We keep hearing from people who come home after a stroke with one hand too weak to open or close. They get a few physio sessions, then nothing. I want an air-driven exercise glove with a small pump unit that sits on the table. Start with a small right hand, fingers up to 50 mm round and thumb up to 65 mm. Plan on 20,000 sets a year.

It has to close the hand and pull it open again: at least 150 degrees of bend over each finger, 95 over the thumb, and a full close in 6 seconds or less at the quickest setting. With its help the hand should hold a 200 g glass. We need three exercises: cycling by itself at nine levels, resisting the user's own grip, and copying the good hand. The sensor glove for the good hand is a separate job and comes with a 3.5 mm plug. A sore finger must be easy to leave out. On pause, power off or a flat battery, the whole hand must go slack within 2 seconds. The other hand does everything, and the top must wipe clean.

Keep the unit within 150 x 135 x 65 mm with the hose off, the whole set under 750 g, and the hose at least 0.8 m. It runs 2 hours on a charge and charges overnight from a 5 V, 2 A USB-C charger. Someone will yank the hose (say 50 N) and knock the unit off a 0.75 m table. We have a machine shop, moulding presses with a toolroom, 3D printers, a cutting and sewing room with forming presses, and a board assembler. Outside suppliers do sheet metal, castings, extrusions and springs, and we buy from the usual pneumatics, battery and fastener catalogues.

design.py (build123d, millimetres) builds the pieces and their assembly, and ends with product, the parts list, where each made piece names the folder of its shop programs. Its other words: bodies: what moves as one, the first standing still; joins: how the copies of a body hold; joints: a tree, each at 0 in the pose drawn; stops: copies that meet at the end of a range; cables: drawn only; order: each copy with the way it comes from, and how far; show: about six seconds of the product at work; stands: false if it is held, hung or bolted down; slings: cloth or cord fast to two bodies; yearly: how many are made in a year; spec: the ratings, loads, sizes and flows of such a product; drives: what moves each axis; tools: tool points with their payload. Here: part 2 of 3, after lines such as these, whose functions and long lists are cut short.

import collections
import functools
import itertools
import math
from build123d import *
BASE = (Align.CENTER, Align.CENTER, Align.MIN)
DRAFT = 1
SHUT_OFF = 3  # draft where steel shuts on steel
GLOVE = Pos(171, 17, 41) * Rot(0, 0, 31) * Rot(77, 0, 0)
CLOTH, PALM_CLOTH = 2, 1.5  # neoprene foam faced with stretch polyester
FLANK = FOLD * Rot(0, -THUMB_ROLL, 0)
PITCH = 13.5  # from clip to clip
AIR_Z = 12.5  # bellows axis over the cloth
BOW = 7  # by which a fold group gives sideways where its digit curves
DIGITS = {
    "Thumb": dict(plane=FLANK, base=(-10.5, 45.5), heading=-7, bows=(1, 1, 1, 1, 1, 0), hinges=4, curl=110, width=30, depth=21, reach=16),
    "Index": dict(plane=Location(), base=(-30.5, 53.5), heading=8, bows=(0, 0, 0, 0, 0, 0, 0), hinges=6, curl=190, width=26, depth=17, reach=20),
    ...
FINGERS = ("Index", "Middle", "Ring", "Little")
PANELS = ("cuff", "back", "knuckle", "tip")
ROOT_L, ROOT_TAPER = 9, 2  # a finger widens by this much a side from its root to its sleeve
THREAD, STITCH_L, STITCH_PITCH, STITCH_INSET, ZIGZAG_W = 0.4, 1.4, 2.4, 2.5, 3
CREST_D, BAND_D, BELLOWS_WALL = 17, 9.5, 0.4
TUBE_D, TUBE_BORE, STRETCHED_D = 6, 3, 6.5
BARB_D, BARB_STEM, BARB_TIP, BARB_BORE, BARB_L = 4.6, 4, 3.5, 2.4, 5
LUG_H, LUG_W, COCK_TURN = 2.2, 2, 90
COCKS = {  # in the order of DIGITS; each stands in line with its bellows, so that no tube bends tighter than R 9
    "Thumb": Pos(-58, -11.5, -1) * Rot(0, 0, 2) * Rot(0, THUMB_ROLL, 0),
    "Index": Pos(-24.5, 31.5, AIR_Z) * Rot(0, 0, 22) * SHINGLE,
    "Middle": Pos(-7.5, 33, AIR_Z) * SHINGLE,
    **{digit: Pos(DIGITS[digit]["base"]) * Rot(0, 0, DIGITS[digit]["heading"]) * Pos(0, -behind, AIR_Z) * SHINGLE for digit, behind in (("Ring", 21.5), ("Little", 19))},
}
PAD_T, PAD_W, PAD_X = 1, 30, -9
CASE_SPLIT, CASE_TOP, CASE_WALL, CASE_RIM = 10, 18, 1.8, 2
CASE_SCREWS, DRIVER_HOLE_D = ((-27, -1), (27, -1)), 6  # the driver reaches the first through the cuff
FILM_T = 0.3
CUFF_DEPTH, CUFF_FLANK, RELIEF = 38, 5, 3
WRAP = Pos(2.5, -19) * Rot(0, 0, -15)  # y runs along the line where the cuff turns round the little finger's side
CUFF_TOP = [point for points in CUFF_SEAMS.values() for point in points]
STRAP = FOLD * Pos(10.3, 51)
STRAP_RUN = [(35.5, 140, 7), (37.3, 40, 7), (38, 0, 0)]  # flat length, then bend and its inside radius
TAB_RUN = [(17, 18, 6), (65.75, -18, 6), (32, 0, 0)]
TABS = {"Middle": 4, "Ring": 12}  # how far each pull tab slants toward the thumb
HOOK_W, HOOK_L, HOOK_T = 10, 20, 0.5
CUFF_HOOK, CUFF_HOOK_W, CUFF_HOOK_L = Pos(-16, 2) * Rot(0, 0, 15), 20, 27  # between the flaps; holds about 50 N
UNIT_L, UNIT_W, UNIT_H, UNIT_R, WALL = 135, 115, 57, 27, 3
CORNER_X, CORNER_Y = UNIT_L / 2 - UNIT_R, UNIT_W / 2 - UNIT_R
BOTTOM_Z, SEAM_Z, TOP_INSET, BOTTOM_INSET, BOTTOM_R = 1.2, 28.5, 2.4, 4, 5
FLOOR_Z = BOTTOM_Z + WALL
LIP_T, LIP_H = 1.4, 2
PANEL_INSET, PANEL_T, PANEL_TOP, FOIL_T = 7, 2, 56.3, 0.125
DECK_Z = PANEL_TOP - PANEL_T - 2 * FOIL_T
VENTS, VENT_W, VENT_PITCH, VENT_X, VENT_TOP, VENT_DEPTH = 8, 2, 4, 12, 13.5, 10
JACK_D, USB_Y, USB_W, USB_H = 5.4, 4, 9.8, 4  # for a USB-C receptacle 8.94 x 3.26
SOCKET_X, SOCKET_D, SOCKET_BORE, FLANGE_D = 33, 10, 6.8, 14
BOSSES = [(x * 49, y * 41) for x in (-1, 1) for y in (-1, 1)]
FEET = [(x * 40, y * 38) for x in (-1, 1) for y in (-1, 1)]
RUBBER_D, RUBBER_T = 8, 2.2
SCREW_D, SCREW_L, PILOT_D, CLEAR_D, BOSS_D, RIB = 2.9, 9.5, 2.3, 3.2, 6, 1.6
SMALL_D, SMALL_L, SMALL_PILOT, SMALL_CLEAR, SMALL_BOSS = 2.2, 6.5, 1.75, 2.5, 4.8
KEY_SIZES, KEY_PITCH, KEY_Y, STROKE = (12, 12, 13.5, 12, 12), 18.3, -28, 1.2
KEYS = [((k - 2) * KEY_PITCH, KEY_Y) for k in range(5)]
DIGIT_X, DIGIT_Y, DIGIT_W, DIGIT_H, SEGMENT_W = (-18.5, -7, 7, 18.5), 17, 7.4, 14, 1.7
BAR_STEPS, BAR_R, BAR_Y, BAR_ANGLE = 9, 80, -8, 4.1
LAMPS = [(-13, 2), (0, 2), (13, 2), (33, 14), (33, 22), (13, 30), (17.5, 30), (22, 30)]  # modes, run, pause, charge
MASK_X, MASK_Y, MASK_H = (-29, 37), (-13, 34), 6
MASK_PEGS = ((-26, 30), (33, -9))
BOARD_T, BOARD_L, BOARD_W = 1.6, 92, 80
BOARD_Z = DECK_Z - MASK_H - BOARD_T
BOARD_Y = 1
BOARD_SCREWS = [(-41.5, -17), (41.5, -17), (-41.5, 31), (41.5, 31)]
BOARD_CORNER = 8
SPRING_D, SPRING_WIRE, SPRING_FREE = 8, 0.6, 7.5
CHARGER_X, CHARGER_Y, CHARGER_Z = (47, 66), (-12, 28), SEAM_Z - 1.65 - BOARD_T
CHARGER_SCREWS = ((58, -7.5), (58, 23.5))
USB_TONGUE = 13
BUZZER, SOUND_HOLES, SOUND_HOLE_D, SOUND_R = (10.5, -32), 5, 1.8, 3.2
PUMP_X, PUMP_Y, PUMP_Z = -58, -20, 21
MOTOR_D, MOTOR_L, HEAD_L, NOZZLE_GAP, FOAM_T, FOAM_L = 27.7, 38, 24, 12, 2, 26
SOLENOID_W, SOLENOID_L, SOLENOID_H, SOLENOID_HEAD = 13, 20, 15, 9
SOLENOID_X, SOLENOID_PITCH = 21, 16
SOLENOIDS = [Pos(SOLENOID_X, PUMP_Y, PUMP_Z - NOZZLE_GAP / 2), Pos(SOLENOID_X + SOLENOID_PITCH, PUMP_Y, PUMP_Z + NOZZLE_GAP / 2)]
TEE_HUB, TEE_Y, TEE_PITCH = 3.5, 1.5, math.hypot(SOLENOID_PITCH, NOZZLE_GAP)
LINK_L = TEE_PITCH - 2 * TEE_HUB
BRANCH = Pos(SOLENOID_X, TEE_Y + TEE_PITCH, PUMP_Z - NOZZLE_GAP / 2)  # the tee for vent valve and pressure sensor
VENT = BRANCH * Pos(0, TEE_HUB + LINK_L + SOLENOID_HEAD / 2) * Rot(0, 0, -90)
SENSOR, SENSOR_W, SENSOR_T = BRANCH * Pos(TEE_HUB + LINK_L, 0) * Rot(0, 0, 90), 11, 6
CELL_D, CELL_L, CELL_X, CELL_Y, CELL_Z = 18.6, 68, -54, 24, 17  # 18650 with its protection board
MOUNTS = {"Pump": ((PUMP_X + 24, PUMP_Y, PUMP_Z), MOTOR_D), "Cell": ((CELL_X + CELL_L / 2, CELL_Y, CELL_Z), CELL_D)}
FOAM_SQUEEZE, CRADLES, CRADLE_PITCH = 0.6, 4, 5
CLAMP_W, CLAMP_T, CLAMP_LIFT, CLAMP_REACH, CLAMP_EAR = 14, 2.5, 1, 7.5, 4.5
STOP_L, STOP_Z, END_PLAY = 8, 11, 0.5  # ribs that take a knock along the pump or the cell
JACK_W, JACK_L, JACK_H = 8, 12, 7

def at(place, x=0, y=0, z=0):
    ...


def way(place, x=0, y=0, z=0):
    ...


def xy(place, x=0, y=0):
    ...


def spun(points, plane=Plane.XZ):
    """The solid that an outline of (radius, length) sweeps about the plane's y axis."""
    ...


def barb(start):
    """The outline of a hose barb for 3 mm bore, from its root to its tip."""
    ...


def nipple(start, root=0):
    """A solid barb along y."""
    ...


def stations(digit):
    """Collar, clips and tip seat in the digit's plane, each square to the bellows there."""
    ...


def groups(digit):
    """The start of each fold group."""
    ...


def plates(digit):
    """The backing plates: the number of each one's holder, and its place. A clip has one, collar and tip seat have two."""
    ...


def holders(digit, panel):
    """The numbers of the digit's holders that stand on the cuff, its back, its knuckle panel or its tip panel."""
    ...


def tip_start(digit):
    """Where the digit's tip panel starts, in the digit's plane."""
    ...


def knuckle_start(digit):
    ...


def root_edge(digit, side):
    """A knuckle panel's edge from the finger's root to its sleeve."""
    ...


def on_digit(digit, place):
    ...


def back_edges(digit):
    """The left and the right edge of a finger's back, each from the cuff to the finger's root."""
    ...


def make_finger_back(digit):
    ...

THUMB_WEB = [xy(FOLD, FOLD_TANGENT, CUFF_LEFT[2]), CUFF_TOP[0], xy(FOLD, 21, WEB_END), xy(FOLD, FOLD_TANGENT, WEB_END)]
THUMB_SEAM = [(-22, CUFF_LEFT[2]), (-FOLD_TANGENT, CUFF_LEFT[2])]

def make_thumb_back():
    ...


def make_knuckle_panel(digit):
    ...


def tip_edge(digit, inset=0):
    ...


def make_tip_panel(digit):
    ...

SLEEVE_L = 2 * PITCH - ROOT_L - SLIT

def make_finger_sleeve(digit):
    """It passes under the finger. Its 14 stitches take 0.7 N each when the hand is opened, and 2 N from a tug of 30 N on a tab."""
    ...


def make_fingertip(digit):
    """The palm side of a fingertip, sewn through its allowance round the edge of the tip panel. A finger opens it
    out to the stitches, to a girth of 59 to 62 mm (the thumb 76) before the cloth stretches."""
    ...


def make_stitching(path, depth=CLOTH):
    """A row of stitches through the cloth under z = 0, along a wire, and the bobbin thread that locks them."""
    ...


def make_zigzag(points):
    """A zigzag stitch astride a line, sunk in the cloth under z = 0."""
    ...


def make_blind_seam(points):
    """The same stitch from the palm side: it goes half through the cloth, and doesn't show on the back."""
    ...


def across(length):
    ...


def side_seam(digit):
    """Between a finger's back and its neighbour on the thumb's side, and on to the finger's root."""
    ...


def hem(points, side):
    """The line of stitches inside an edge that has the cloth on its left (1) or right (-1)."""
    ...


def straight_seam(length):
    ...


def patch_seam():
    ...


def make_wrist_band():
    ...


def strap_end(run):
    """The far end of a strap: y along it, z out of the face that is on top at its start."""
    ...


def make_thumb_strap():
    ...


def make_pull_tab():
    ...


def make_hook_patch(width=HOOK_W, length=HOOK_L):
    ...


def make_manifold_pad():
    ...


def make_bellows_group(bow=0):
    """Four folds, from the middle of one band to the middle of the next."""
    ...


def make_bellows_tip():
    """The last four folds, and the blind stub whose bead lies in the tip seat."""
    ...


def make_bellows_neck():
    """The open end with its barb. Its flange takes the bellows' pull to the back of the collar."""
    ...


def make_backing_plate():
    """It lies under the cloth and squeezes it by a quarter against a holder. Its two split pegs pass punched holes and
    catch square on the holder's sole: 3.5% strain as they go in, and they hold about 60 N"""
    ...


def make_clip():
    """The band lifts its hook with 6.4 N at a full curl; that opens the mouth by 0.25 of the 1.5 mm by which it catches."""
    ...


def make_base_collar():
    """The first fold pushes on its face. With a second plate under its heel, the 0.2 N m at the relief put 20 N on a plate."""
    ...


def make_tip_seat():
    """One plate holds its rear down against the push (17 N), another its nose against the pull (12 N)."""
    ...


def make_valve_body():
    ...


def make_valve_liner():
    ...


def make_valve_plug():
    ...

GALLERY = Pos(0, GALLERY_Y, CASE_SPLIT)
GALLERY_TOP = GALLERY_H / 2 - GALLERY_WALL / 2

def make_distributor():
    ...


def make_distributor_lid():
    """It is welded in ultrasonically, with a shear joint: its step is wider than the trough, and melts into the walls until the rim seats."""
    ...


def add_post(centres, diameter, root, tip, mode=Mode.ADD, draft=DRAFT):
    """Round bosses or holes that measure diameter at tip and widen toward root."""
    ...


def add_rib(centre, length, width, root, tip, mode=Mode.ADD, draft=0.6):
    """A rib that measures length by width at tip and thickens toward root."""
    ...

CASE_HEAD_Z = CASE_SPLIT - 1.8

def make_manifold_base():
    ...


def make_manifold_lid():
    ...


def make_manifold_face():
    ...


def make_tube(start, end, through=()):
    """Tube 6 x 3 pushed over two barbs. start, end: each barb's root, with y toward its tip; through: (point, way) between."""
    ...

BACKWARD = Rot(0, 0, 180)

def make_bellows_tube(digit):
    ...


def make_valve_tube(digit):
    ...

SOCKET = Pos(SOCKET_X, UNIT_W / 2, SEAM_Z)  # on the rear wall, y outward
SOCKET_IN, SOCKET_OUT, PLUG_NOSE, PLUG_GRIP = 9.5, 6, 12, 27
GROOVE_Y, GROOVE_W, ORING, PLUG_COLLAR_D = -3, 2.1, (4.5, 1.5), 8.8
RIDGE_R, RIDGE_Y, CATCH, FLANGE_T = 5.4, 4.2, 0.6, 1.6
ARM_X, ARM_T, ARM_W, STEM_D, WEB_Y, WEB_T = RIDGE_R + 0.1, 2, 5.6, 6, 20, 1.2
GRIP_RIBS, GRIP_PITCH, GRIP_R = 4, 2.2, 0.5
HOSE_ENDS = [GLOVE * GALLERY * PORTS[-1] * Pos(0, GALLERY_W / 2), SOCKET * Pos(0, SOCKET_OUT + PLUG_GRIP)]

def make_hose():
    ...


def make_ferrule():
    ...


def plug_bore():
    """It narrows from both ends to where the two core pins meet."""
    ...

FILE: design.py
def make_hose_plug():
    nose, tip, grip = SOCKET_BORE / 2 - 0.05, SOCKET_OUT - PLUG_NOSE, SOCKET_OUT + PLUG_GRIP
    groove = [(radius, GROOVE_Y + side * GROOVE_W / 2) for radius, side in ((nose, -1), (ORING[0] / 2, -1), (ORING[0] / 2, 1), (nose, 1))]
    with BuildPart() as plug:
        with BuildSketch():
            stem, collar = STEM_D / 2, PLUG_COLLAR_D / 2
            Polygon((nose - 0.4, tip), (nose, tip + 0.6), *groove, (nose, SOCKET_OUT), (collar, SOCKET_OUT), (collar, SOCKET_OUT + 1.5), (stem, SOCKET_OUT + 2.5),
                    (stem, grip - 2), (collar - 0.2, grip - 1.5), (collar - 0.2, grip), *barb(grip), *plug_bore()[::-1], align=None)
        revolve(axis=Axis.Y)
        with BuildSketch() as arms:
            hook, behind, front, rear = RIDGE_R - CATCH + 0.05, RIDGE_Y - 0.2, WEB_Y - WEB_T / 2, WEB_Y + WEB_T / 2
            Polygon((1.4, rear), (1.4, front), (ARM_X, front), (ARM_X, behind), (hook, behind), (hook, behind - 0.5), (ARM_X + 0.2, behind - 2),
                    (ARM_X + ARM_T, behind - 2), (ARM_X + ARM_T, grip), (ARM_X, grip), (ARM_X, rear), align=None)
            fillet(arms.vertices().filter_by(lambda v: v.X > RIDGE_R and v.Y > front - 0.1), 0.3)
            mirror(about=Plane.YZ)
        extrude(amount=ARM_W / 2, both=True, taper=0.6)
        with BuildSketch():
            with Locations((0, grip - GRIP_RIBS * GRIP_PITCH / 2)):
                with GridLocations(2 * (ARM_X + ARM_T), GRIP_PITCH, 2, GRIP_RIBS):
                    Circle(GRIP_R)
        extrude(amount=ARM_W / 2, both=True, taper=0.6)
    return plug.part


def socket_bore():
    seat = SOCKET_OUT - PLUG_NOSE - 0.5
    return [(BARB_BORE / 2 - 0.1, -SOCKET_IN - BARB_L), (BARB_BORE / 2, seat - 1), (SOCKET_BORE / 2 - 0.02, seat), (SOCKET_BORE / 2 + 0.05, SOCKET_OUT - 0.6), (SOCKET_BORE / 2 + 0.4, SOCKET_OUT)]


def make_air_socket():
    neck, flange = SOCKET_D / 2, FLANGE_D / 2
    with BuildPart() as socket:
        with BuildSketch():
            waist = RIDGE_R - CATCH
            Polygon(*socket_bore(), (waist - 0.1, SOCKET_OUT), (RIDGE_R, RIDGE_Y + 0.4), (RIDGE_R, RIDGE_Y), (waist, RIDGE_Y), (waist, FLANGE_T),
                    (flange, FLANGE_T), (flange, 0.1), (neck, 0.1), (neck, -WALL - 0.4), (flange, -WALL - 0.4), (flange, -WALL - 2), (neck, -WALL - 2),
                    (neck, 2 - SOCKET_IN), (3, -SOCKET_IN), *((r, -y) for r, y in barb(SOCKET_IN)), align=None)
        revolve(axis=Axis.Y)
    return socket.part


def make_o_ring():
    with BuildPart() as ring:
        Torus((ORING[0] + ORING[1]) / 2, ORING[1] / 2)
    return ring.part


# ---------------------------------------------------------------- shells
def pillow(profile):
    """The solid whose edge has this profile of (distance from a corner's centre, height) all round the unit's plan."""
    box = profile.bounding_box()
    with BuildPart(mode=Mode.PRIVATE) as body:
        upright = Plane.XZ * profile
        revolve(Pos(CORNER_X, CORNER_Y) * upright, axis=Axis((CORNER_X, CORNER_Y, 0), (0, 0, 1)), revolution_arc=90)
        extrude(Pos(CORNER_X, 0) * upright, amount=CORNER_Y, dir=(0, 1, 0))
        extrude(Pos(0, CORNER_Y) * Rot(0, 0, 90) * upright, amount=CORNER_X, dir=(1, 0, 0))
        if box.min.X < 1e-6:
            low, high = (v.Y for v in profile.vertices().group_by(Axis.X)[0].sort_by(Axis.Y))
            with Locations((0, 0, low)):
                Box(CORNER_X, CORNER_Y, high - low, align=Align.MIN)
        mirror(about=Plane.YZ)
        mirror(about=Plane.XZ)
    return body.part


@functools.cache
def lower_body(wall=0):
    radius, floor = UNIT_R - wall, BOTTOM_Z + wall
    with BuildSketch(mode=Mode.PRIVATE) as profile:
        with BuildLine():
            Polyline((radius, SEAM_Z), (0, SEAM_Z), (0, floor), (UNIT_R - BOTTOM_INSET - wall * 0.8, floor))
            TangentArc((radius, SEAM_Z), (UNIT_R - BOTTOM_INSET - wall * 0.8, floor), tangent=(-0.03, -1))
        make_face()
        fillet(profile.vertices().group_by(Axis.Y)[0].sort_by(Axis.X)[-1], BOTTOM_R - wall)
    return pillow(profile.sketch.face())


@functools.cache
def upper_body(wall=0):
    radius, shoulder, ledge = UNIT_R - wall, UNIT_R - TOP_INSET - wall, UNIT_R - PANEL_INSET + 0.2
    with BuildSketch(mode=Mode.PRIVATE) as profile:
        with BuildLine():
            top = DECK_Z - wall if wall else UNIT_H
            deck = [(0, top)] if wall else [(0, DECK_Z), (ledge - 0.05, DECK_Z), (ledge, PANEL_TOP), (shoulder - 2, UNIT_H)]
            Polyline((radius, SEAM_Z), (0, SEAM_Z), *deck, (shoulder, top))
            TangentArc((radius, SEAM_Z), (shoulder, top), tangent=(-0.025, 1))
        make_face()
        fillet(profile.vertices().group_by(Axis.Y)[-1].sort_by(Axis.X)[-1], 1.5)
    return pillow(profile.sketch.face())


def lip(play=0):
    """The lower shell's lip, or with play its rebate in the upper shell."""
    inner, top = UNIT_R - WALL, SEAM_Z + LIP_H + play
    return pillow(Face(Wire.make_polygon([(inner - 5 * play, SEAM_Z), (inner + LIP_T + play, SEAM_Z), (inner + LIP_T + play - 0.1, top), (inner + 0.05 - 5 * play, top)])))


def vent_slots():
    with BuildPart(mode=Mode.PRIVATE) as slots:
        for side in (-1, 1):
            for k in range(VENTS):
                add_rib((side * (VENT_X + k * VENT_PITCH), -UNIT_W / 2), VENT_W - 0.2, 2 * VENT_DEPTH, 0, VENT_TOP)
    return slots.part


def add_seam_openings():
    """Jack, charging socket and air socket lie half in each shell."""
    with Locations((0, -UNIT_W / 2, SEAM_Z)):
        Cylinder(JACK_D / 2, 2 * WALL + 2, rotation=(90, 0, 0), mode=Mode.SUBTRACT)
    with Locations(SOCKET):
        Cylinder(SOCKET_D / 2 + 0.05, 2 * WALL + 2, rotation=(90, 0, 0), mode=Mode.SUBTRACT)
    with BuildSketch(Plane.YZ.offset(UNIT_L / 2)) as mouth:
        with Locations((USB_Y, SEAM_Z)):
            RectangleRounded(USB_W, USB_H, 1.2)
    extrude(mouth.sketch, amount=WALL + 1, both=True, mode=Mode.SUBTRACT)


def bed_radius(mount):
    return MOUNTS[mount][1] / 2 + FOAM_T - FOAM_SQUEEZE


def clamp_span(mount):
    return bed_radius(mount) + CLAMP_REACH


def clamp_screws(mount):
    x, y, _ = MOUNTS[mount][0]
    return [(x, y + side * clamp_span(mount)) for side in (-1, 1)]


def clamp_seat(mount):
    return MOUNTS[mount][0][2] + CLAMP_LIFT


def add_mount(mount):
    """Cradle ribs under the foam, and a boss on each side for the clamp."""
    (x, y, z), radius, root = MOUNTS[mount][0], bed_radius(mount), FLOOR_Z - 0.5
    for k in range(CRADLES):
        add_rib((x + (k - (CRADLES - 1) / 2) * CRADLE_PITCH, y), RIB - 0.2, 2 * radius + 4, root, z - 4)
    with Locations((x, y, z)):
        Cylinder(radius, FOAM_L, rotation=(0, 90, 0), mode=Mode.SUBTRACT)
    add_post(clamp_screws(mount), BOSS_D, root, clamp_seat(mount), draft=0.6)
    add_post(clamp_screws(mount), PILOT_D - 0.1, clamp_seat(mount), FLOOR_Z, Mode.SUBTRACT, 0.5)


BOSS_Z = 41  # where the shells' bosses meet
HEAD_Z = BOSS_Z - 2  # where the case screws bear
WELL_D = 6.2
JACK = Pos(0, WALL + 0.2 - UNIT_W / 2, SEAM_Z)  # the front of its body


def lower_wells():
    """What the outside of the lower shell is sunk by: screw wells, seats for the feet and sound holes."""
    with BuildPart(mode=Mode.PRIVATE) as wells:
        add_post(BOSSES, WELL_D, 0, HEAD_Z, draft=0.6)
        add_post(BOSSES, CLEAR_D, HEAD_Z, BOSS_Z)
        add_post(FEET, RUBBER_D + 0.6, 0, RUBBER_T, draft=5)
        add_post([xy(Pos(*BUZZER) * Rot(0, 0, 360 * k / SOUND_HOLES), SOUND_R) for k in range(SOUND_HOLES)], SOUND_HOLE_D, 0, FLOOR_Z)
    return wells.part


def lower_webs():
    """End stops for pump and cell, and the webs that lead a plug's push on the jack or the charging board into the wall."""
    root, web, behind = FLOOR_Z - 0.5, RIB - 0.2, JACK.position.Y + JACK_L + 0.15
    with BuildPart(mode=Mode.PRIVATE) as webs:
        for start, length, y in ((PUMP_X, MOTOR_L + HEAD_L, PUMP_Y), (CELL_X, CELL_L, CELL_Y)):
            for x in (start - END_PLAY - STOP_L / 2, start + length + END_PLAY + STOP_L / 2):
                add_rib((x, y), STOP_L, web, root, STOP_Z)
        add_rib((0, behind - JACK_L), web, 2 * JACK_L, root, SEAM_Z - JACK_H / 2)
        add_rib((0, behind + STOP_L / 4), web, STOP_L / 2, root, SEAM_Z - 0.5)
        for x, y in CHARGER_SCREWS:
            add_rib((x + SMALL_BOSS / 2 + STOP_L / 2 - 1, y), STOP_L, web, root, CHARGER_Z - 1.5)
        add(lower_body(WALL - 1), mode=Mode.INTERSECT)
    return webs.part


def cradle(place, width, height):
    """A notched rib from the floor up round a box of that section."""
    with BuildPart(mode=Mode.PRIVATE) as rib:
        add_rib((0, 0), width + 3.4, RIB - 0.2, FLOOR_Z - 0.5 - place.position.Z, 4 - height / 2)
        add_rib((0, 0), width + 0.1, 2 * RIB, height, -height / 2, Mode.SUBTRACT)
    return place * rib.part


@functools.cache
def make_lower_shell():
    root = FLOOR_Z - 0.5
    with BuildPart() as shell:
        add(lower_body())
        add(lower_body(WALL), mode=Mode.SUBTRACT)
        add(lip())
        for x, y, width in ((0, -UNIT_W / 2, JACK_W + 4), (SOCKET_X, UNIT_W / 2, FLANGE_D + 2)):  # the lip stops at each opening
            add_rib((x, y), width, 4 * WALL, SEAM_Z + 2 * LIP_H, SEAM_Z, Mode.SUBTRACT, SHUT_OFF)
        add_rib((UNIT_L / 2, USB_Y), 4 * WALL, USB_TONGUE + 1, SEAM_Z + 2 * LIP_H, SEAM_Z, Mode.SUBTRACT, SHUT_OFF)
        add_rib((CHARGER_X[1] - 2, USB_Y), 4.4, USB_TONGUE + 0.6, SEAM_Z, CHARGER_Z - 0.8, Mode.SUBTRACT, DRAFT)
        add_seam_openings()
        add_post(BOSSES, WELL_D + 3, root, BOSS_Z, draft=0.6)
        for mount in MOUNTS:
            add_mount(mount)
        add(lower_webs())
        add_post(CHARGER_SCREWS, SMALL_BOSS, root, CHARGER_Z, draft=0.6)
        add_post(CHARGER_SCREWS, SMALL_PILOT - 0.05, CHARGER_Z, CHARGER_Z - SMALL_L - 1, Mode.SUBTRACT, 0.5)
        for place in (*SOLENOIDS, VENT):
            for back in (SOLENOID_HEAD / 2 + 4, SOLENOID_HEAD / 2 + SOLENOID_L - 4):
                add(cradle(place * Pos(0, -back), SOLENOID_W, SOLENOID_H))
        for back in (1, SENSOR_T - 1):
            add(cradle(SENSOR * Pos(0, -back), SENSOR_W, SENSOR_W))
        for y in (4, JACK_L - 2):
            add_rib((0, JACK.position.Y + y), JACK_W + 3.4, RIB - 0.2, root, SEAM_Z - 0.5)
        add_rib((0, JACK.position.Y + JACK_L / 2 + 1), JACK_W + 0.1, JACK_L - 2, SEAM_Z, SEAM_Z - JACK_H / 2, Mode.SUBTRACT)
        add(lower_wells(), mode=Mode.SUBTRACT)
        add(vent_slots(), mode=Mode.SUBTRACT)
    return shell.part


def mask_outline(grow=0):
    return Pos(sum(MASK_X) / 2, sum(MASK_Y) / 2) * Face(Wire.make_rect(MASK_X[1] - MASK_X[0] + 2 * grow, MASK_Y[1] - MASK_Y[0] + 2 * grow))


def deck_windows():
    """For the light mask and the five touch springs."""
    with BuildPart(mode=Mode.PRIVATE) as windows:
        with BuildSketch(Plane.XY.offset(DECK_Z - WALL)) as outline:
            add(mask_outline(0.4))
            fillet(outline.vertices(), 3)
            for key, size in zip(KEYS, KEY_SIZES):
                with Locations(key):
                    Circle(size / 2 + 0.5)
        extrude(amount=WALL, taper=-SHUT_OFF)
    return windows.part


@functools.cache
def make_upper_shell():
    root, board_top = DECK_Z - WALL + 0.5, BOARD_Z + BOARD_T
    with BuildPart() as shell:
        add(upper_body())
        add(upper_body(WALL), mode=Mode.SUBTRACT)
        add(lip(0.15), mode=Mode.SUBTRACT)
        add_seam_openings()
        add_post(BOSSES, BOSS_D, root, BOSS_Z, draft=0.6)
        add_post(BOSSES, PILOT_D - 0.1, BOSS_Z, root, Mode.SUBTRACT, 0.5)
        add_post(BOARD_SCREWS, SMALL_BOSS, root, board_top)
        add_post(BOARD_SCREWS, SMALL_PILOT, board_top, DECK_Z, Mode.SUBTRACT, 0.5)
        add(deck_windows(), mode=Mode.SUBTRACT)
    return shell.part


# ---------------------------------------------------------------- display and keys
def panel_outline():
    with BuildSketch(mode=Mode.PRIVATE) as outline:
        RectangleRounded(UNIT_L - 2 * PANEL_INSET, UNIT_W - 2 * PANEL_INSET, UNIT_R - PANEL_INSET)
    return outline.sketch.face()


def bar_step(k):
    return Pos(0, BAR_Y + BAR_R) * Rot(0, 0, (k - BAR_STEPS // 2) * BAR_ANGLE) * Pos(0, -BAR_R)


def lights():
    """Each lit window of the display: its place, length and width. Digits (a to g), colon, level bar, lamps."""
    across, upright = DIGIT_W - SEGMENT_W - 1.6, DIGIT_H / 2 - 1.6
    x, y = DIGIT_W / 2, DIGIT_H / 2
    segments = [(0, y, 0), (x, y / 2, 90), (x, -y / 2, 90), (0, -y, 0), (-x, -y / 2, 90), (-x, y / 2, 90), (0, 0, 0)]
    windows = [(Pos(middle + u, DIGIT_Y + v) * Rot(0, 0, turn), upright if turn else across, SEGMENT_W) for middle in DIGIT_X for u, v, turn in segments]
    windows += [(Pos(0, DIGIT_Y + v) * Rot(0, 0, 90), 3, SEGMENT_W) for v in (-y / 2, y / 2)]
    windows += [(bar_step(k), 4.6, 2) for k in range(BAR_STEPS)]
    return windows + [(Pos(*lamp), 3.4, 2.6) for lamp in LAMPS]


def make_top_panel():
    """One unbroken lens of smoked gloss sheet: what is not lit behind it stays dark."""
    with BuildPart() as lens:
        extrude(panel_outline(), amount=PANEL_T)
    return lens.part


def make_window_film():
    """Black film behind the lens: light passes only at the display's segments and round the keys."""
    with BuildPart() as panel:
        with BuildSketch():
            add(panel_outline())
            for place, length, width in lights():
                with Locations(place):
                    Rectangle(length, width, mode=Mode.SUBTRACT)
            for key, size in zip(KEYS, KEY_SIZES):
                with Locations(key):
                    Circle(size / 2, mode=Mode.SUBTRACT)
                    Circle(size / 2 - STROKE)
                    Rectangle(size + 1, STROKE / 2)  # bridges that carry the key's middle
        extrude(amount=FOIL_T)
    return panel.part


def make_diffuser():
    with BuildPart() as film:
        extrude(panel_outline(), amount=FOIL_T)
    return film.part


MASK_PLATE = 1.6


def light_wells():
    with BuildPart(mode=Mode.PRIVATE) as wells:
        with BuildSketch():
            for place, length, width in lights():
                with Locations(place):
                    Rectangle(length, width - 0.1)
        extrude(amount=MASK_H, taper=-0.6)
    return wells.part


def make_light_mask():
    """A white reflector whose wells stand on the board round each LED, so that no segment lights its neighbour."""
    with BuildPart() as mask:
        with BuildSketch(Plane.XY.offset(MASK_H)) as plate:
            add(mask_outline())
            fillet(plate.vertices(), 3)
        extrude(amount=-MASK_PLATE, taper=DRAFT)
        with BuildSketch(Plane.XY.offset(MASK_H - MASK_PLATE)):
            with Locations((0, DIGIT_Y)):
                Rectangle(DIGIT_X[-1] - DIGIT_X[0] + DIGIT_W + SEGMENT_W + 2.4, DIGIT_H + SEGMENT_W + 2.4)
            SlotArc(Edge.make_three_point_arc(*(at(bar_step(k)) for k in (-0.4, BAR_STEPS // 2, BAR_STEPS - 0.6))), 4.6)
            for place, length, width in lights()[-len(LAMPS):]:
                with Locations(place):
                    Rectangle(length + 2.4, width + 2.4)
        extrude(amount=MASK_PLATE - MASK_H, taper=DRAFT)
        for middle in DIGIT_X:  # cored between the segments
            for side in (-1, 1):
                add_rib((middle, DIGIT_Y + side * DIGIT_H / 4), 3, 2.6, 0, MASK_H - MASK_PLATE, Mode.SUBTRACT)
        add_rib((0, DIGIT_Y), 2.4, 2.4, 0, MASK_H - MASK_PLATE, Mode.SUBTRACT)
        add_post(MASK_PEGS, 3.6, MASK_H - MASK_PLATE, 0)
        add_post(MASK_PEGS, 1.9, 0, -BOARD_T - 0.5)
        add(light_wells(), mode=Mode.SUBTRACT)
    return mask.part


def make_touch_spring():
    with BuildPart() as spring:
        Cylinder(SPRING_D / 2, MASK_H, align=BASE)
        Cylinder(SPRING_D / 2 - SPRING_WIRE, MASK_H, align=BASE, mode=Mode.SUBTRACT)
    return spring.part


def make_control_board():
    with BuildPart() as board:
        with BuildSketch():
            with Locations((0, BOARD_Y)):
                RectangleRounded(BOARD_L, BOARD_W, BOARD_CORNER)
            with Locations(*BOARD_SCREWS):
                Circle(SMALL_CLEAR / 2 + 0.1, mode=Mode.SUBTRACT)
            with Locations(*MASK_PEGS):
                Circle(1.05, mode=Mode.SUBTRACT)
        extrude(amount=BOARD_T)
    return board.part


def charger_outline():
    (inner, outer), (front, rear), edge = CHARGER_X, CHARGER_Y, CHARGER_X[1] - 2.5
    low, high = USB_Y - USB_TONGUE / 2, USB_Y + USB_TONGUE / 2
    return [(inner, front), (edge, front), (edge, low), (outer, low), (outer, high), (edge, high), (edge, rear), (inner, rear)]


def make_charging_board():
    with BuildPart() as board:
        with BuildSketch() as outline:
            Polygon(*charger_outline(), align=None)
            fillet(outline.vertices(), 1)
            with Locations(*CHARGER_SCREWS):
                Circle(SMALL_CLEAR / 2 + 0.1, mode=Mode.SUBTRACT)
        extrude(amount=BOARD_T)
    return board.part


# ---------------------------------------------------------------- pump, solenoids, cell
PUMP = Pos(PUMP_X, PUMP_Y, PUMP_Z) * Rot(0, 0, -90)  # y along the shaft, from the motor's back
NOZZLES = [Pos(0, MOTOR_L + HEAD_L, side * NOZZLE_GAP / 2) for side in (-1, 1)]  # delivery, suction
TERMINALS = [(side * 9, -1.5, 0) for side in (-1, 1)]
SIDE_PORT, FRONT_PORT = Rot(0, 0, 90) * Pos(0, SOLENOID_HEAD / 2), Pos(0, SOLENOID_HEAD / 2)
TEE_TILT = math.degrees(math.atan2(NOZZLE_GAP, SOLENOID_PITCH))
TEES = [*(place * Pos(0, TEE_Y - PUMP_Y) * Rot(0, turn - TEE_TILT, 0) for place, turn in zip(SOLENOIDS, (0, 180))), BRANCH]
TEE_PORTS = [Rot(0, 0, turn) * Pos(0, TEE_HUB) for turn in (180, -90, 0)]  # front, side, rear
LINKS = [tee * port for tee in (TEES[0], BRANCH) for port in TEE_PORTS[1:]]  # to valve B's tee, the branch, the sensor, the vent valve


def add_hollow_barb(place, depth):
    with Locations(place):
        add(nipple(0, -1))
        add(spun([(0, -depth), (BARB_BORE / 2, -depth), (BARB_BORE / 2, BARB_L), (0, BARB_L)], Plane.XY), mode=Mode.SUBTRACT)


def make_pump():
    radius, end = MOTOR_D / 2, MOTOR_L + HEAD_L
    with BuildPart() as pump:
        add(spun([(0, -1.5), (5, -1.5), (5, 0), (radius - 0.8, 0), (radius, 0.8), (radius, MOTOR_L), (radius - 0.6, MOTOR_L), (radius - 0.6, MOTOR_L + 1), (radius, MOTOR_L + 1),
                  (radius, end - 8), (radius - 0.6, end - 8), (radius - 0.6, end - 7), (radius, end - 7), (radius, end - 1), (radius - 1, end), (0, end)], Plane.XY))
        with Locations(*TERMINALS):
            Box(0.5, 3, 2.8)
        for place in NOZZLES:
            add_hollow_barb(place, 4)
    return pump.part


def make_foam_sleeve(mount):
    radius = MOUNTS[mount][1] / 2
    with BuildPart() as sleeve:
        Cylinder(radius + FOAM_T, FOAM_L)
        Cylinder(radius, FOAM_L, mode=Mode.SUBTRACT)
    return sleeve.part


def clamp_arch(mount):
    """The room under the clamp."""
    return Pos(0, 0, -CLAMP_LIFT) * Rot(0, 90, 0) * Cylinder(bed_radius(mount), CLAMP_W + 2, mode=Mode.PRIVATE)


def make_clamp(mount):
    """Built on the screws' seats, with x along the pump or cell."""
    inner, span = bed_radius(mount), clamp_span(mount)
    length = 2 * (span + CLAMP_EAR)
    with BuildPart() as clamp:
        with BuildSketch(Plane.YZ) as section:
            with Locations((0, -CLAMP_LIFT)):
                Circle(inner + CLAMP_T)
            Rectangle(length, CLAMP_T, align=(Align.CENTER, Align.MIN))
            with Locations((0, -CLAMP_LIFT)):
                Circle(inner, mode=Mode.SUBTRACT)
            Rectangle(length, length, align=(Align.CENTER, Align.MAX), mode=Mode.SUBTRACT)
            fillet(section.vertices().filter_by(lambda v: abs(v.Y - CLAMP_T) < 1e-6 and abs(v.X) < span), 1)
        extrude(amount=CLAMP_W / 2, both=True)
        with BuildSketch():
            RectangleRounded(CLAMP_W, length, 3)
        extrude(amount=inner + CLAMP_T, taper=DRAFT, mode=Mode.INTERSECT)
        add_post([(0, -span), (0, span)], CLEAR_D, 0, CLAMP_T, Mode.SUBTRACT)
    return clamp.part


SOLENOID_TAGS = [(side * 3, -SOLENOID_HEAD / 2 - SOLENOID_L + 4, SOLENOID_H / 2 + 1) for side in (-1, 1)]


def make_solenoid_valve(ports=(SIDE_PORT, FRONT_PORT)):
    """Side barb: common; front barb: shut at rest; the stub at the back is open to the room at rest."""
    half = SOLENOID_HEAD / 2
    with BuildPart() as valve:
        with Locations((0, -half - SOLENOID_L / 2)):
            Box(SOLENOID_W, SOLENOID_L, SOLENOID_H)
            with Locations((-SOLENOID_W / 2, 0), (SOLENOID_W / 2, 0)):
                Box(2, SOLENOID_L - 12, SOLENOID_H - 3, mode=Mode.SUBTRACT)
        Box(SOLENOID_HEAD, SOLENOID_HEAD, SOLENOID_HEAD)
        with Locations((0, -half - SOLENOID_L - 1.5)):
            Cylinder(1.5, 3, rotation=(90, 0, 0))
            Cylinder(0.8, 3, rotation=(90, 0, 0), mode=Mode.SUBTRACT)
        with Locations(*SOLENOID_TAGS):
            Box(0.6, 1.5, 2)
        for place in ports:
            add_hollow_barb(place, half + 1)
    return valve.part


def make_vent_valve():
    """Its one barb is open to the stub at rest: without current the glove is open to the room."""
    return make_solenoid_valve([BACKWARD * SIDE_PORT])


SENSOR_TAGS = [(k * 2.5, -SENSOR_T / 2, SENSOR_W / 2 + 1) for k in (-1, 0, 1)]


def make_pressure_sensor():
    with BuildPart() as sensor:
        Box(SENSOR_W, SENSOR_T, SENSOR_W, align=(Align.CENTER, Align.MAX, Align.CENTER))
        with Locations(*SENSOR_TAGS):
            Box(0.6, 0.6, 2)
        add_hollow_barb(Location(), 1)
    return sensor.part


def make_link_tube():
    return make_tube(Location(), Pos(0, LINK_L) * BACKWARD)


def make_tee():
    with BuildPart() as tee:
        Box(2 * TEE_HUB, 2 * TEE_HUB, TUBE_D)
        for place in TEE_PORTS:
            add_hollow_barb(place, TEE_HUB + 1)
    return tee.part


INNER_TUBES = {
    "Delivery tube": (PUMP * NOZZLES[0], SOLENOIDS[0] * SIDE_PORT),
    "Suction tube": (PUMP * NOZZLES[1], SOLENOIDS[1] * SIDE_PORT),
    "Pressure tube": (SOLENOIDS[0] * FRONT_PORT, TEES[0] * TEE_PORTS[0]),
    "Vacuum tube": (SOLENOIDS[1] * FRONT_PORT, TEES[1] * TEE_PORTS[0]),
    "Socket tube": (TEES[1] * TEE_PORTS[2], SOCKET * Pos(0, -SOCKET_IN) * BACKWARD),
}


def make_cell():
    with BuildPart() as cell:
        Cylinder(CELL_D / 2, CELL_L, align=BASE)
        chamfer(cell.edges().filter_by(GeomType.CIRCLE), 0.5)
    return cell.part


JACK_TAGS = [(side * 2.5, JACK_L + 1, 0) for side in (-1, 1)]


def make_jack():
    """For a 3.5 mm plug (IEC 60603-11)."""
    with BuildPart() as jack:
        Box(JACK_W, JACK_L, JACK_H, align=(Align.CENTER, Align.MIN, Align.CENTER))
        add(spun([(0, -WALL), (JACK_D / 2 - 0.1, -WALL), (JACK_D / 2 - 0.1, 0), (0, 0)], Plane.XY))
        add(spun([(0, -WALL), (1.8, -WALL), (1.8, JACK_L - 0.5), (0, JACK_L - 0.5)], Plane.XY), mode=Mode.SUBTRACT)
        with Locations(*JACK_TAGS):
            Box(0.4, 2, 2)
    return jack.part


def make_screw(diameter, length):
    head, height = 1.9 * diameter, 0.83 * diameter
    with BuildPart() as screw:
        add(spun([(0, -length), (diameter / 10, -length), (diameter / 2, 0.8 * diameter - length), (diameter / 2, 0), (head / 2, 0), (head / 2, 0.55 * height), (head / 3, height), (0, height)]))
        with Locations((0, 0, height)):
            with PolarLocations(0, 2, angular_range=180):
                Box(diameter, diameter / 5, height, mode=Mode.SUBTRACT)
    return screw.part


def make_foot():
    with BuildPart() as foot:
        Cone(RUBBER_D / 2 - 0.5, RUBBER_D / 2, RUBBER_T, align=(Align.CENTER, Align.CENTER, Align.MAX))
        fillet(foot.edges().group_by(Axis.Z)[0], 0.7)
    return foot.part


# ---------------------------------------------------------------- assembly
UPSIDE_DOWN = Rot(180, 0, 0)
ALONG_X = Rot(0, 90, 0)
STRAP_PLACE = GLOVE * STRAP * Pos(0, 0, CLOTH)
TAB_PLACES = [GLOVE * Pos(at(knuckle_start(d), 0, ROOT_L + SLEEVE_L / 2, -DIGITS[d]["depth"])) * Rot(0, 0, 180 - slant) for d, slant in TABS.items()]
HOOK_PLACES = [STRAP_PLACE * Pos(0, 16, -CLOTH - HOOK_T), STRAP_PLACE * strap_end(STRAP_RUN) * Pos(0, -14, -CLOTH - HOOK_T),
               *(place * strap_end(TAB_RUN) * Pos(0, -15, 0) for place in TAB_PLACES)]

PATCH_SEAMS = [*(place * Pos(0, 0, HOOK_T + CLOTH) for place in HOOK_PLACES[:2]), *(place * UPSIDE_DOWN for place in HOOK_PLACES[2:])]
WRIST_HEM = [(-30, -19.5), (1, -19.5)]
FLAP_HEM = [(-3, 49.3), (-35, 42.6), (-44, 37.3), (-48.4, 27.6), (-46.6, 14.8), (-41.2, 4.9), (-32.4, 0.5), (-20, 0.5), (-3, 2.2)]
BACK_HEMS = {"Index": hem(back_edges("Index")[0], -1), "Little": hem([CUFF_TOP[-1], *back_edges("Little")[1]], 1)}


def tip_frame(digit):
    return on_digit(digit, tip_start(digit))


def sleeve_frame(digit):
    return GLOVE * knuckle_start(digit) * Pos(0, ROOT_L)

def root_row(digit, side):
    """Where the stitches start beside the finger's root."""
    return GLOVE * knuckle_start(digit) * Pos(root_edge(digit, side)[0]) * Pos(-side * STITCH_INSET, 0) * Rot(0, 0, -side * math.degrees(math.atan2(ROOT_TAPER, ROOT_L)))


def group_places(bowed):
    """The straight or the bowed fold groups, all but each digit's last; one that gives to the right lies on its back."""
    return [on_digit(d, place) * Pos(0, 0, AIR_Z) * Rot(0, 180 * (bow < 0), 0) for d in DIGITS for place, bow in zip(groups(d)[:-1], DIGITS[d]["bows"]) if bool(bow) == bowed]


if __name__ == "__main__":
    clip, collar, seat, plate, hook = make_clip(), make_base_collar(), make_tip_seat(), make_backing_plate(), make_hook_patch()
    neck, straight, bowed, tip = make_bellows_neck(), make_bellows_group(), make_bellows_group(BOW), make_bellows_tip()
    ferrule, tee, link, both = make_ferrule(), make_tee(), make_link_tube(), CLOTH + PALM_CLOTH
    edge_stitching, root_stitching, patch_stitching = make_stitching(straight_seam(SLEEVE_L), both), make_stitching(straight_seam(ROOT_L)), make_stitching(patch_seam())
    root_seam, knuckle_seam = (make_blind_seam(across(DIGITS["Little"]["width"] - less)) for less in (2 * ROOT_TAPER, 0))
    valve_body, valve_liner, valve_plug, pull_tab, spring = make_valve_body(), make_valve_liner(), make_valve_plug(), make_pull_tab(), make_touch_spring()
    screw, small_screw, foot, solenoid = make_screw(SCREW_D, SCREW_L), make_screw(SMALL_D, SMALL_L), make_foot(), make_solenoid_valve()
    lifted = Pos(0, 0, AIR_Z)
    assembly = Compound(children=[
        GLOVE * make_wrist_band(),  # Wrist band-1
        GLOVE * make_thumb_back(),  # Thumb back-1
        GLOVE * make_finger_back("Index"),  # Index back-1
        GLOVE * make_finger_back("Middle"),  # Middle back-1
        GLOVE * make_finger_back("Ring"),  # Ring back-1
        GLOVE * make_finger_back("Little"),  # Little back-1
        sleeve_frame("Index") * make_finger_sleeve("Index"),  # Index sleeve-1
        sleeve_frame("Middle") * make_finger_sleeve("Middle"),  # Middle sleeve-1
        sleeve_frame("Ring") * make_finger_sleeve("Ring"),  # Ring sleeve-1
        sleeve_frame("Little") * make_finger_sleeve("Little"),  # Little sleeve-1
        tip_frame("Thumb") * make_fingertip("Thumb"),  # Thumb pocket-1
        tip_frame("Index") * make_fingertip("Index"),  # Index finger pocket-1
        tip_frame("Middle") * make_fingertip("Middle"),  # Middle finger pocket-1
        tip_frame("Ring") * make_fingertip("Ring"),  # Ring finger pocket-1
        tip_frame("Little") * make_fingertip("Little"),  # Little finger pocket-1
        GLOVE * knuckle_start("Index") * make_knuckle_panel("Index"),  # Index knuckle panel-1
        GLOVE * knuckle_start("Middle") * make_knuckle_panel("Middle"),  # Middle knuckle panel-1
        GLOVE * knuckle_start("Ring") * make_knuckle_panel("Ring"),  # Ring knuckle panel-1
        GLOVE * knuckle_start("Little") * make_knuckle_panel("Little"),  # Little knuckle panel-1
        tip_frame("Thumb") * make_tip_panel("Thumb"),  # Thumb tip panel-1
        tip_frame("Index") * make_tip_panel("Index"),  # Index tip panel-1
        tip_frame("Middle") * make_tip_panel("Middle"),  # Middle tip panel-1
        tip_frame("Ring") * make_tip_panel("Ring"),  # Ring tip panel-1
        tip_frame("Little") * make_tip_panel("Little"),  # Little tip panel-1
        tip_frame("Thumb") * make_stitching(tip_edge("Thumb", STITCH_INSET), both),  # Thumb tip stitching-1
        tip_frame("Index") * make_stitching(tip_edge("Index", STITCH_INSET), both),  # Index tip stitching-1
        tip_frame("Middle") * make_stitching(tip_edge("Middle", STITCH_INSET), both),  # Middle tip stitching-1
        tip_frame("Ring") * make_stitching(tip_edge("Ring", STITCH_INSET), both),  # Ring tip stitching-1
        tip_frame("Little") * make_stitching(tip_edge("Little", STITCH_INSET), both),  # Little tip stitching-1
        *[sleeve_frame(d) * Pos(side * (DIGITS[d]["width"] / 2 - STITCH_INSET), 0) * edge_stitching for d in FINGERS for side in (-1, 1)],  # Edge stitching
        *[root_row(d, side) * root_stitching for d in FINGERS for side in (-1, 1)],  # Root stitching
        GLOVE * make_stitching(BACK_HEMS["Index"]),  # Index hem stitching-1
        GLOVE * make_stitching(BACK_HEMS["Little"]),  # Little hem stitching-1
        *[place * patch_stitching for place in PATCH_SEAMS],  # Patch stitching
        *[GLOVE * knuckle_start(d) * root_seam for d in FINGERS],  # Root seam stitching
        *[tip_frame(d) * knuckle_seam for d in FINGERS],  # Knuckle seam stitching
        tip_frame("Thumb") * make_blind_seam(across(DIGITS["Thumb"]["width"] - 2)),  # Thumb joint stitching-1
        GLOVE * make_blind_seam(THUMB_WEB[1:3]),  # Index side stitching-1
        GLOVE * make_blind_seam(side_seam("Middle")),  # Middle side stitching-1
        GLOVE * make_blind_seam(side_seam("Ring")),  # Ring side stitching-1
        GLOVE * make_blind_seam(side_seam("Little")),  # Little side stitching-1
        GLOVE * make_blind_seam(back_edges("Index")[1][-2:]),  # Web stitching-1
        GLOVE * make_zigzag(CUFF_TOP),  # Cuff seam stitching-1
        GLOVE * FLANK * make_zigzag(THUMB_SEAM),  # Thumb seam stitching-1
        GLOVE * make_zigzag(WRIST_HEM),  # Hem stitching-1
        GLOVE * WRAP * Pos(0, 0, -CUFF_DEPTH) * UPSIDE_DOWN * make_zigzag([(x, -y) for x, y in FLAP_HEM]),  # Flap stitching-1
        STRAP_PLACE * make_thumb_strap(),  # Thumb strap-1
        *[place * pull_tab for place in TAB_PLACES],  # Pull tab
        *[place * hook for place in HOOK_PLACES],  # Hook patch
        GLOVE * CUFF_HOOK * Pos(0, 0, CLOTH - CUFF_DEPTH) * make_hook_patch(CUFF_HOOK_W, CUFF_HOOK_L),  # Cuff hook-1
        *[on_digit(d, stations(d)[0]) * collar for d in DIGITS],  # Base collar
        *[on_digit(d, place) * clip for d in DIGITS for place in stations(d)[1:-1]],  # Clip
        *[on_digit(d, stations(d)[-1]) * seat for d in DIGITS],  # Tip seat
        *[on_digit(d, place) * plate for d in DIGITS for _, place in plates(d)],  # Backing plate
        *[on_digit(d, stations(d)[0]) * lifted * neck for d in DIGITS],  # Bellows inlet
        *[place * straight for place in group_places(False)],  # Bellows section
        *[place * bowed for place in group_places(True)],  # Bellows bend
        *[on_digit(d, groups(d)[-1]) * lifted * tip for d in DIGITS],  # Bellows tip
        *[GLOVE * place * valve_body for place in COCKS.values()],  # Valve body
        *[GLOVE * place * valve_liner for place in COCKS.values()],  # Valve liner
        *[GLOVE * place * valve_plug for place in COCKS.values()],  # Valve plug
        GLOVE * make_bellows_tube("Thumb"),  # Thumb bellows tube-1
        GLOVE * make_bellows_tube("Index"),  # Index bellows tube-1
        GLOVE * make_bellows_tube("Middle"),  # Middle bellows tube-1
        GLOVE * make_bellows_tube("Ring"),  # Ring bellows tube-1
        GLOVE * make_bellows_tube("Little"),  # Little bellows tube-1
        GLOVE * make_valve_tube("Thumb"),  # Thumb valve tube-1
        GLOVE * make_valve_tube("Index"),  # Index valve tube-1
        GLOVE * make_valve_tube("Middle"),  # Middle valve tube-1
        GLOVE * make_valve_tube("Ring"),  # Ring valve tube-1
        GLOVE * make_valve_tube("Little"),  # Little valve tube-1
        GLOVE * GALLERY * make_distributor(),  # Distributor-1
        GLOVE * GALLERY * Pos(0, 0, GALLERY_TOP) * make_distributor_lid(),  # Distributor lid-1
        GLOVE * make_manifold_base(),  # Manifold base-1
        GLOVE * make_manifold_lid(),  # Manifold lid-1
        GLOVE * Pos(0, 0, CASE_TOP - FILM_T) * make_manifold_face(),  # Manifold face-1
        GLOVE * Pos(PAD_X, 0) * make_manifold_pad(),  # Manifold pad-1
        Location() * make_hose(),  # Hose-1
        *[place * ferrule for place in HOSE_ENDS],  # Ferrule
        SOCKET * make_hose_plug(),  # Hose plug-1
        SOCKET * Pos(0, GROOVE_Y) * Rot(90, 0, 0) * make_o_ring(),  # O-ring-1
        SOCKET * make_air_socket(),  # Air socket-1
        Location() * make_lower_shell(),  # Lower shell-1
        Location() * make_upper_shell(),  # Upper shell-1
        Pos(0, 0, PANEL_TOP - PANEL_T) * make_top_panel(),  # Top panel-1
        Pos(0, 0, DECK_Z + FOIL_T) * make_window_film(),  # Window film-1
        Pos(0, 0, DECK_Z) * make_diffuser(),  # Diffuser-1
        Pos(0, 0, BOARD_Z + BOARD_T) * make_light_mask(),  # Light mask-1
        Pos(0, 0, BOARD_Z) * make_control_board(),  # Control board-1
        *[Pos(x, y, BOARD_Z + BOARD_T) * spring for x, y in KEYS],  # Touch spring
        Pos(0, 0, CHARGER_Z) * make_charging_board(),  # Charging board-1
        PUMP * make_pump(),  # Air pump-1
        Pos(MOUNTS["Pump"][0]) * ALONG_X * make_foam_sleeve("Pump"),  # Foam sleeve-1
        Pos(MOUNTS["Pump"][0]) * Pos(0, 0, CLAMP_LIFT) * make_clamp("Pump"),  # Pump clamp-1
        *[place * solenoid for place in SOLENOIDS],  # Solenoid valve
        VENT * make_vent_valve(),  # Vent valve-1
        SENSOR * make_pressure_sensor(),  # Pressure sensor-1
        *[place * tee for place in TEES],  # Tee
        *[place * link for place in LINKS],  # Link tube
        Location() * make_tube(*INNER_TUBES["Delivery tube"]),  # Delivery tube-1
        Location() * make_tube(*INNER_TUBES["Suction tube"]),  # Suction tube-1
        Location() * make_tube(*INNER_TUBES["Pressure tube"]),  # Pressure tube-1
        Location() * make_tube(*INNER_TUBES["Vacuum tube"]),  # Vacuum tube-1
        Location() * make_tube(*INNER_TUBES["Socket tube"]),  # Socket tube-1
        Pos(CELL_X, CELL_Y, CELL_Z) * ALONG_X * make_cell(),  # Battery-1
        Pos(MOUNTS["Cell"][0]) * ALONG_X * make_foam_sleeve("Cell"),  # Cell foam-1
        Pos(MOUNTS["Cell"][0]) * Pos(0, 0, CLAMP_LIFT) * make_clamp("Cell"),  # Cell clamp-1
        JACK * make_jack(),  # Mirror jack-1
        *[Pos(x, y, HEAD_Z) * UPSIDE_DOWN * screw for x, y in BOSSES],  # Screw
        *[Pos(x, y, clamp_seat(m) + CLAMP_T) * screw for m in MOUNTS for x, y in clamp_screws(m)],  # Screw
        *[Pos(x, y, BOARD_Z) * UPSIDE_DOWN * small_screw for x, y in BOARD_SCREWS],  # Small screw
        *[Pos(x, y, CHARGER_Z + BOARD_T) * small_screw for x, y in CHARGER_SCREWS],  # Small screw
        *[GLOVE * Pos(x, y, CASE_HEAD_Z) * UPSIDE_DOWN * small_screw for x, y in CASE_SCREWS],  # Small screw
        *[Pos(x, y, RUBBER_T) * foot for x, y in FEET],  # Rubber foot
    ])


# ---------------------------------------------------------------- product
def made(name, material, finish):
    return {name: {"folder": name.lower().replace(" ", "_"), "material": material, "finish": finish}}


def pocket(digit):
    return "Thumb pocket" if digit == "Thumb" else f"{digit} finger pocket"


def copies(rows):
    """For each digit's row of pieces, from the base to the tip, the names of their copies."""
    counters = collections.defaultdict(lambda: itertools.count(1))
    return {digit: [f"{piece}-{next(counters[piece])}" for piece in row] for digit, row in rows.items()}


def numbers(name, first, last):
    return [f"{name}-{k}" for k in range(first, last + 1)]


CLIPS = copies({d: ["Base collar", *["Clip"] * (len(groups(d)) - 1), "Tip seat"] for d in DIGITS})
BELLOWS = copies({d: [*("Bellows bend" if bow else "Bellows section" for bow in DIGITS[d]["bows"][:-1]), "Bellows tip"] for d in DIGITS})
PLATES = copies({d: ["Backing plate"] * len(plates(d)) for d in DIGITS})
BLUE_CLOTH, BLACK_CLOTH, BLACK, WHITE = "#1238cc fabric", "#0c0c0e fabric", "#1c1c22 plastic", "#eef1f3 plastic"
BLACK_RUBBER = "#1a1a20 rubber"
TUBING = {"bought": "silicone tube 6 x 3, 70 Shore A, cut to length", "material": "silicone", "finish": "#202026 rubber", "tube": TUBE_D}
YARN = {"bought": "polyester sewing thread", "material": "fabric", "finish": "#0b2490 fabric"}
ACTUATOR = {"bought": "bellows actuator for rehabilitation gloves, blown in one piece, TPU 90 Shore A, 17 x 9.5, 6 or 7 groups of 4 folds, barbed neck, -90 to 150 kPa",
            "material": "TPU", "finish": BLACK_RUBBER}

# Mean diameter 13 mm, arm 12.5 mm: at 100 kPa a bellows pushes with 13 N when straight and 12 N (0.15 N m) at a full curl;
# -60 kPa opens it with 8 to 10 N. Worn, the cloth stretches between the clips, and 9 N (0.19 N m) is left at a fist, 21 mm from the joints.
# The controller ends each stroke at the level's pressure, 100 kPa at most, and slows the pump when few valves are open;
# the pump's relief opens at 120 kPa (16 N). A stroke takes 130 ml of air, in 5 s at the quickest.
RATED, PEAK, STROKE_SECONDS = 0.14, 0.2, 5
HINGE_Z = (AIR_Z - CREST_D / 2) / 2
bodies, joints, drives, slings, joins, stops = {"palm": []}, [], [], [], [], []
for number, (digit, size) in enumerate(DIGITS.items(), 1):
    clips, bellows, fixed = CLIPS[digit], BELLOWS[digit], len(size["bows"]) - size["hinges"]
    links = ["palm"] * (fixed + 1) + [f"{digit.lower()} link {k + 1}" for k in range(size["hinges"])]
    share = round(size["curl"] / size["hinges"], 1)
    for k in range(fixed + 1, len(clips)):
        name, hinge = f"{digit.lower()} {k - fixed}", on_digit(digit, groups(digit)[k - 1])
        bodies[links[k]] = [clips[k], *bellows[k:k + 1]]
        joints.append({"name": name, "type": "hinge", "on": links[k - 1], "moves": links[k], "at": at(hinge, 0, PITCH / 2, HINGE_Z), "axis": way(hinge, x=-1), "range": [0, share], "flexes": bellows[k - 1]})
        drives.append({"joint": name, "by": [bellows[k - 1], clips[k]], "rated": RATED, "peak": PEAK, "speed": round(share / STROKE_SECONDS, 1)})
        slings.append([bellows[k - 1], links[k - 1], links[k]])
    under = {k: cloth for panel, cloth in zip(PANELS, ("Wrist band-1", f"{digit} back-1", f"{digit} knuckle panel-1", f"{digit} tip panel-1")) for k in holders(digit, panel)}
    for plate, (k, _) in zip(PLATES[digit], plates(digit)):
        bodies[links[k]].append(plate)
        joins += [[clips[k], plate, "snap"], [plate, under[k], "snap"]]
    # From the cuff to the tip: each panel of the back with its palm side, and the thread along its edges
    edges, roots = (numbers(piece, 2 * number - 3, 2 * number - 2) for piece in ("Edge stitching", "Root stitching"))
    spans = [([f"{digit} back-1"], [], [f"{digit} hem stitching-1"] * (digit in BACK_HEMS)), *[([f"{digit} knuckle panel-1", f"{digit} sleeve-1"], edges, roots)] * (digit in FINGERS),
             ([f"{digit} tip panel-1", f"{pocket(digit)}-1"], [f"{digit} tip stitching-1"], [])]
    for first, (cloths, seams, hems) in zip(itertools.count(fixed, 2), spans):
        slings += [[cloth, links[first], links[first + 2]] for cloth in cloths + seams + hems]
        toe = [cloth for cloth in cloths if "finger pocket" in cloth]
        for link, names in zip(links[first:], (hems, [cloth for cloth in cloths if cloth not in toe], seams + toe)):
            bodies[link] += names
        joins += [[other, cloths[0], "sew"] for other in cloths[1:] + hems] + [[thread, cloth, "sew"] for thread in seams for cloth in cloths]
    crossing = [f"Root seam stitching-{number - 1}", f"Knuckle seam stitching-{number - 1}"] if digit in FINGERS else ["Thumb joint stitching-1"]
    for k, thread, near, far in zip(itertools.count(fixed + 2, 2), crossing, spans, spans[1:]):
        bodies[links[k]].append(thread)
        slings.append([thread, links[k - 1], links[k + 1]])
        joins += [[thread, cloths[0], "sew"] for cloths, _, _ in (near, far)]
    joins.append([f"{digit} back-1", "Wrist band-1", "sew"])
    joins += [[*pair, "snap"] for pair in (*zip(bellows, clips), (bellows[-1], clips[-1]), (f"Bellows inlet-{number}", clips[0]))]

    body, liner, plug, valve, cock = f"Valve body-{number}", f"Valve liner-{number}", f"Valve plug-{number}", f"{digit.lower()} valve", GLOVE * COCKS[digit]
    bodies[f"{valve} plug"] = [plug]
    joints.append({"name": valve, "type": "hinge", "on": "palm", "moves": f"{valve} plug", "at": at(cock), "axis": way(cock, z=-1), "range": [0, COCK_TURN], "holds_by": [plug, liner]})
    stops += [{"joint": valve, "at": angle, "between": [plug, body]} for angle in (0, COCK_TURN)]
    joins += [[liner, body, "press"], [plug, body, "snap"]] + [[f"{digit} bellows tube-1", other, "press"] for other in (f"Bellows inlet-{number}", body)] + [[f"{digit} valve tube-1", other, "press"] for other in (body, "Distributor-1")]
slings += [[f"{digit} side stitching-1", "palm", f"{digit.lower()} link 2"] for digit in FINGERS[1:]]
slings += [[f"Pull tab-{k}", "palm", f"{digit.lower()} link 3"] for k, digit in enumerate(TABS, 1)]
bodies["index link 2"].append("Web stitching-1")
slings.append(["Web stitching-1", "index link 1", "index link 3"])

ZIGZAGS = ("Cuff seam", "Thumb seam", "Hem", "Flap")
joins += [
    *([f"{pair[1]} side stitching-1", f"{digit} back-1", "sew"] for pair in zip(DIGITS, FINGERS) for digit in pair),
    *(["Web stitching-1", cloth, "sew"] for cloth in ("Index back-1", "Index knuckle panel-1")),
    *([f"{row} stitching-1", "Wrist band-1", "sew"] for row in ZIGZAGS),
    *(["Cuff seam stitching-1", f"{digit} back-1", "sew"] for digit in FINGERS), ["Thumb seam stitching-1", "Thumb back-1", "sew"],
    ["Thumb strap-1", "Thumb back-1", "sew"],
    *([f"Pull tab-{k}", f"{digit} sleeve-1", "sew"] for k, digit in enumerate(TABS, 1)),
    *([f"{piece}-{k}", cloth, "sew"] for k, cloth in enumerate(("Thumb strap-1", "Thumb strap-1", "Pull tab-1", "Pull tab-2"), 1) for piece in ("Hook patch", "Patch stitching")),
    *([f"Patch stitching-{k}", f"Hook patch-{k}", "sew"] for k in range(1, 5)),
    ["Cuff hook-1", "Wrist band-1", "sew"],  # sewn to the outer flap; it hooks into the inner one
    *([hook, "Wrist band-1", "snap"] for hook in numbers("Hook patch", 1, 4)),  # hook and loop, pulled apart by hand
    ["Manifold pad-1", "Wrist band-1", "sew"], ["Manifold pad-1", "Manifold base-1", "sew"], ["Manifold face-1", "Manifold lid-1", "glue"],
    ["Distributor lid-1", "Distributor-1", "weld"], ["Hose-1", "Distributor-1", "press"], ["Hose-1", "Hose plug-1", "press"],
    *([ferrule, "Hose-1", "crimp"] for ferrule in numbers("Ferrule", 1, 2)),
    ["O-ring-1", "Hose plug-1", "press"],  # stretched over the nose, it lies in its groove
    ["Hose plug-1", "Air socket-1", "snap"],
    *([f"{tube}-1", end, "press"] for tube, ends in zip(INNER_TUBES, (("Air pump-1", "Solenoid valve-1"), ("Air pump-1", "Solenoid valve-2"), ("Solenoid valve-1", "Tee-1"), ("Solenoid valve-2", "Tee-2"), ("Tee-2", "Air socket-1"))) for end in ends),
    *([f"Link tube-{k}", end, "press"] for k, ends in enumerate((("Tee-1", "Tee-2"), ("Tee-1", "Tee-3"), ("Tee-3", "Pressure sensor-1"), ("Tee-3", "Vent valve-1")), 1) for end in ends),
    ["Foam sleeve-1", "Air pump-1", "glue"], ["Cell foam-1", "Battery-1", "glue"],
    *([copy, "Lower shell-1", "glue"] for copy in ("Solenoid valve-1", "Solenoid valve-2", "Vent valve-1", "Pressure sensor-1", "Mirror jack-1", *numbers("Rubber foot", 1, 4))),
    ["Diffuser-1", "Upper shell-1", "glue"], ["Window film-1", "Diffuser-1", "glue"], ["Top panel-1", "Window film-1", "glue"],
    *([spring, "Control board-1", "solder"] for spring in numbers("Touch spring", 1, 5)),
]


def step(names, direction, travel=30):
    return {"put": [names] if isinstance(names, str) else names, "from": list(direction), "travel": travel}


UP, DOWN = (0, 0, 1), (0, 0, -1)
OUT, PALMWARD = way(GLOVE, z=1), way(GLOVE, z=-1)


def bellows_steps(number, digit):
    """Collar, clips and tip seat snap sideways onto the bellows. Then each is pressed onto its pegs, over an anvil in the sewn glove."""
    sides = [-1 if holder == CLIPS[digit][-1] else 1 for holder in CLIPS[digit]]
    snapping = [step(holder, way(on_digit(digit, place), x=side), 20) for holder, place, side in zip(CLIPS[digit], stations(digit), sides)]
    return [{"group": digit, "steps": [{"put": [f"Bellows inlet-{number}", *BELLOWS[digit]]}, *snapping]}, step(f"@{digit}", way(tip_frame(digit), z=1))]


def valve_steps(number, digit):
    """From the bellows toward the wrist, each piece is pushed on along its own barb."""
    cock = GLOVE * COCKS[digit]
    return [step(f"{digit} bellows tube-1", way(on_digit(digit, stations(digit)[0]), y=-1), 6),
            {"group": f"valve {number}", "steps": [{"put": [f"Valve body-{number}"]}, *(step(f"Valve {piece}-{number}", way(cock, z=1), 20) for piece in ("liner", "plug"))]},
            {"put": [f"@valve {number}"], "path": [way(cock, y=-BARB_L), OUT * 30]}]


def sew(*rows):
    return {"put": list(rows), "in_place": "threaded"}
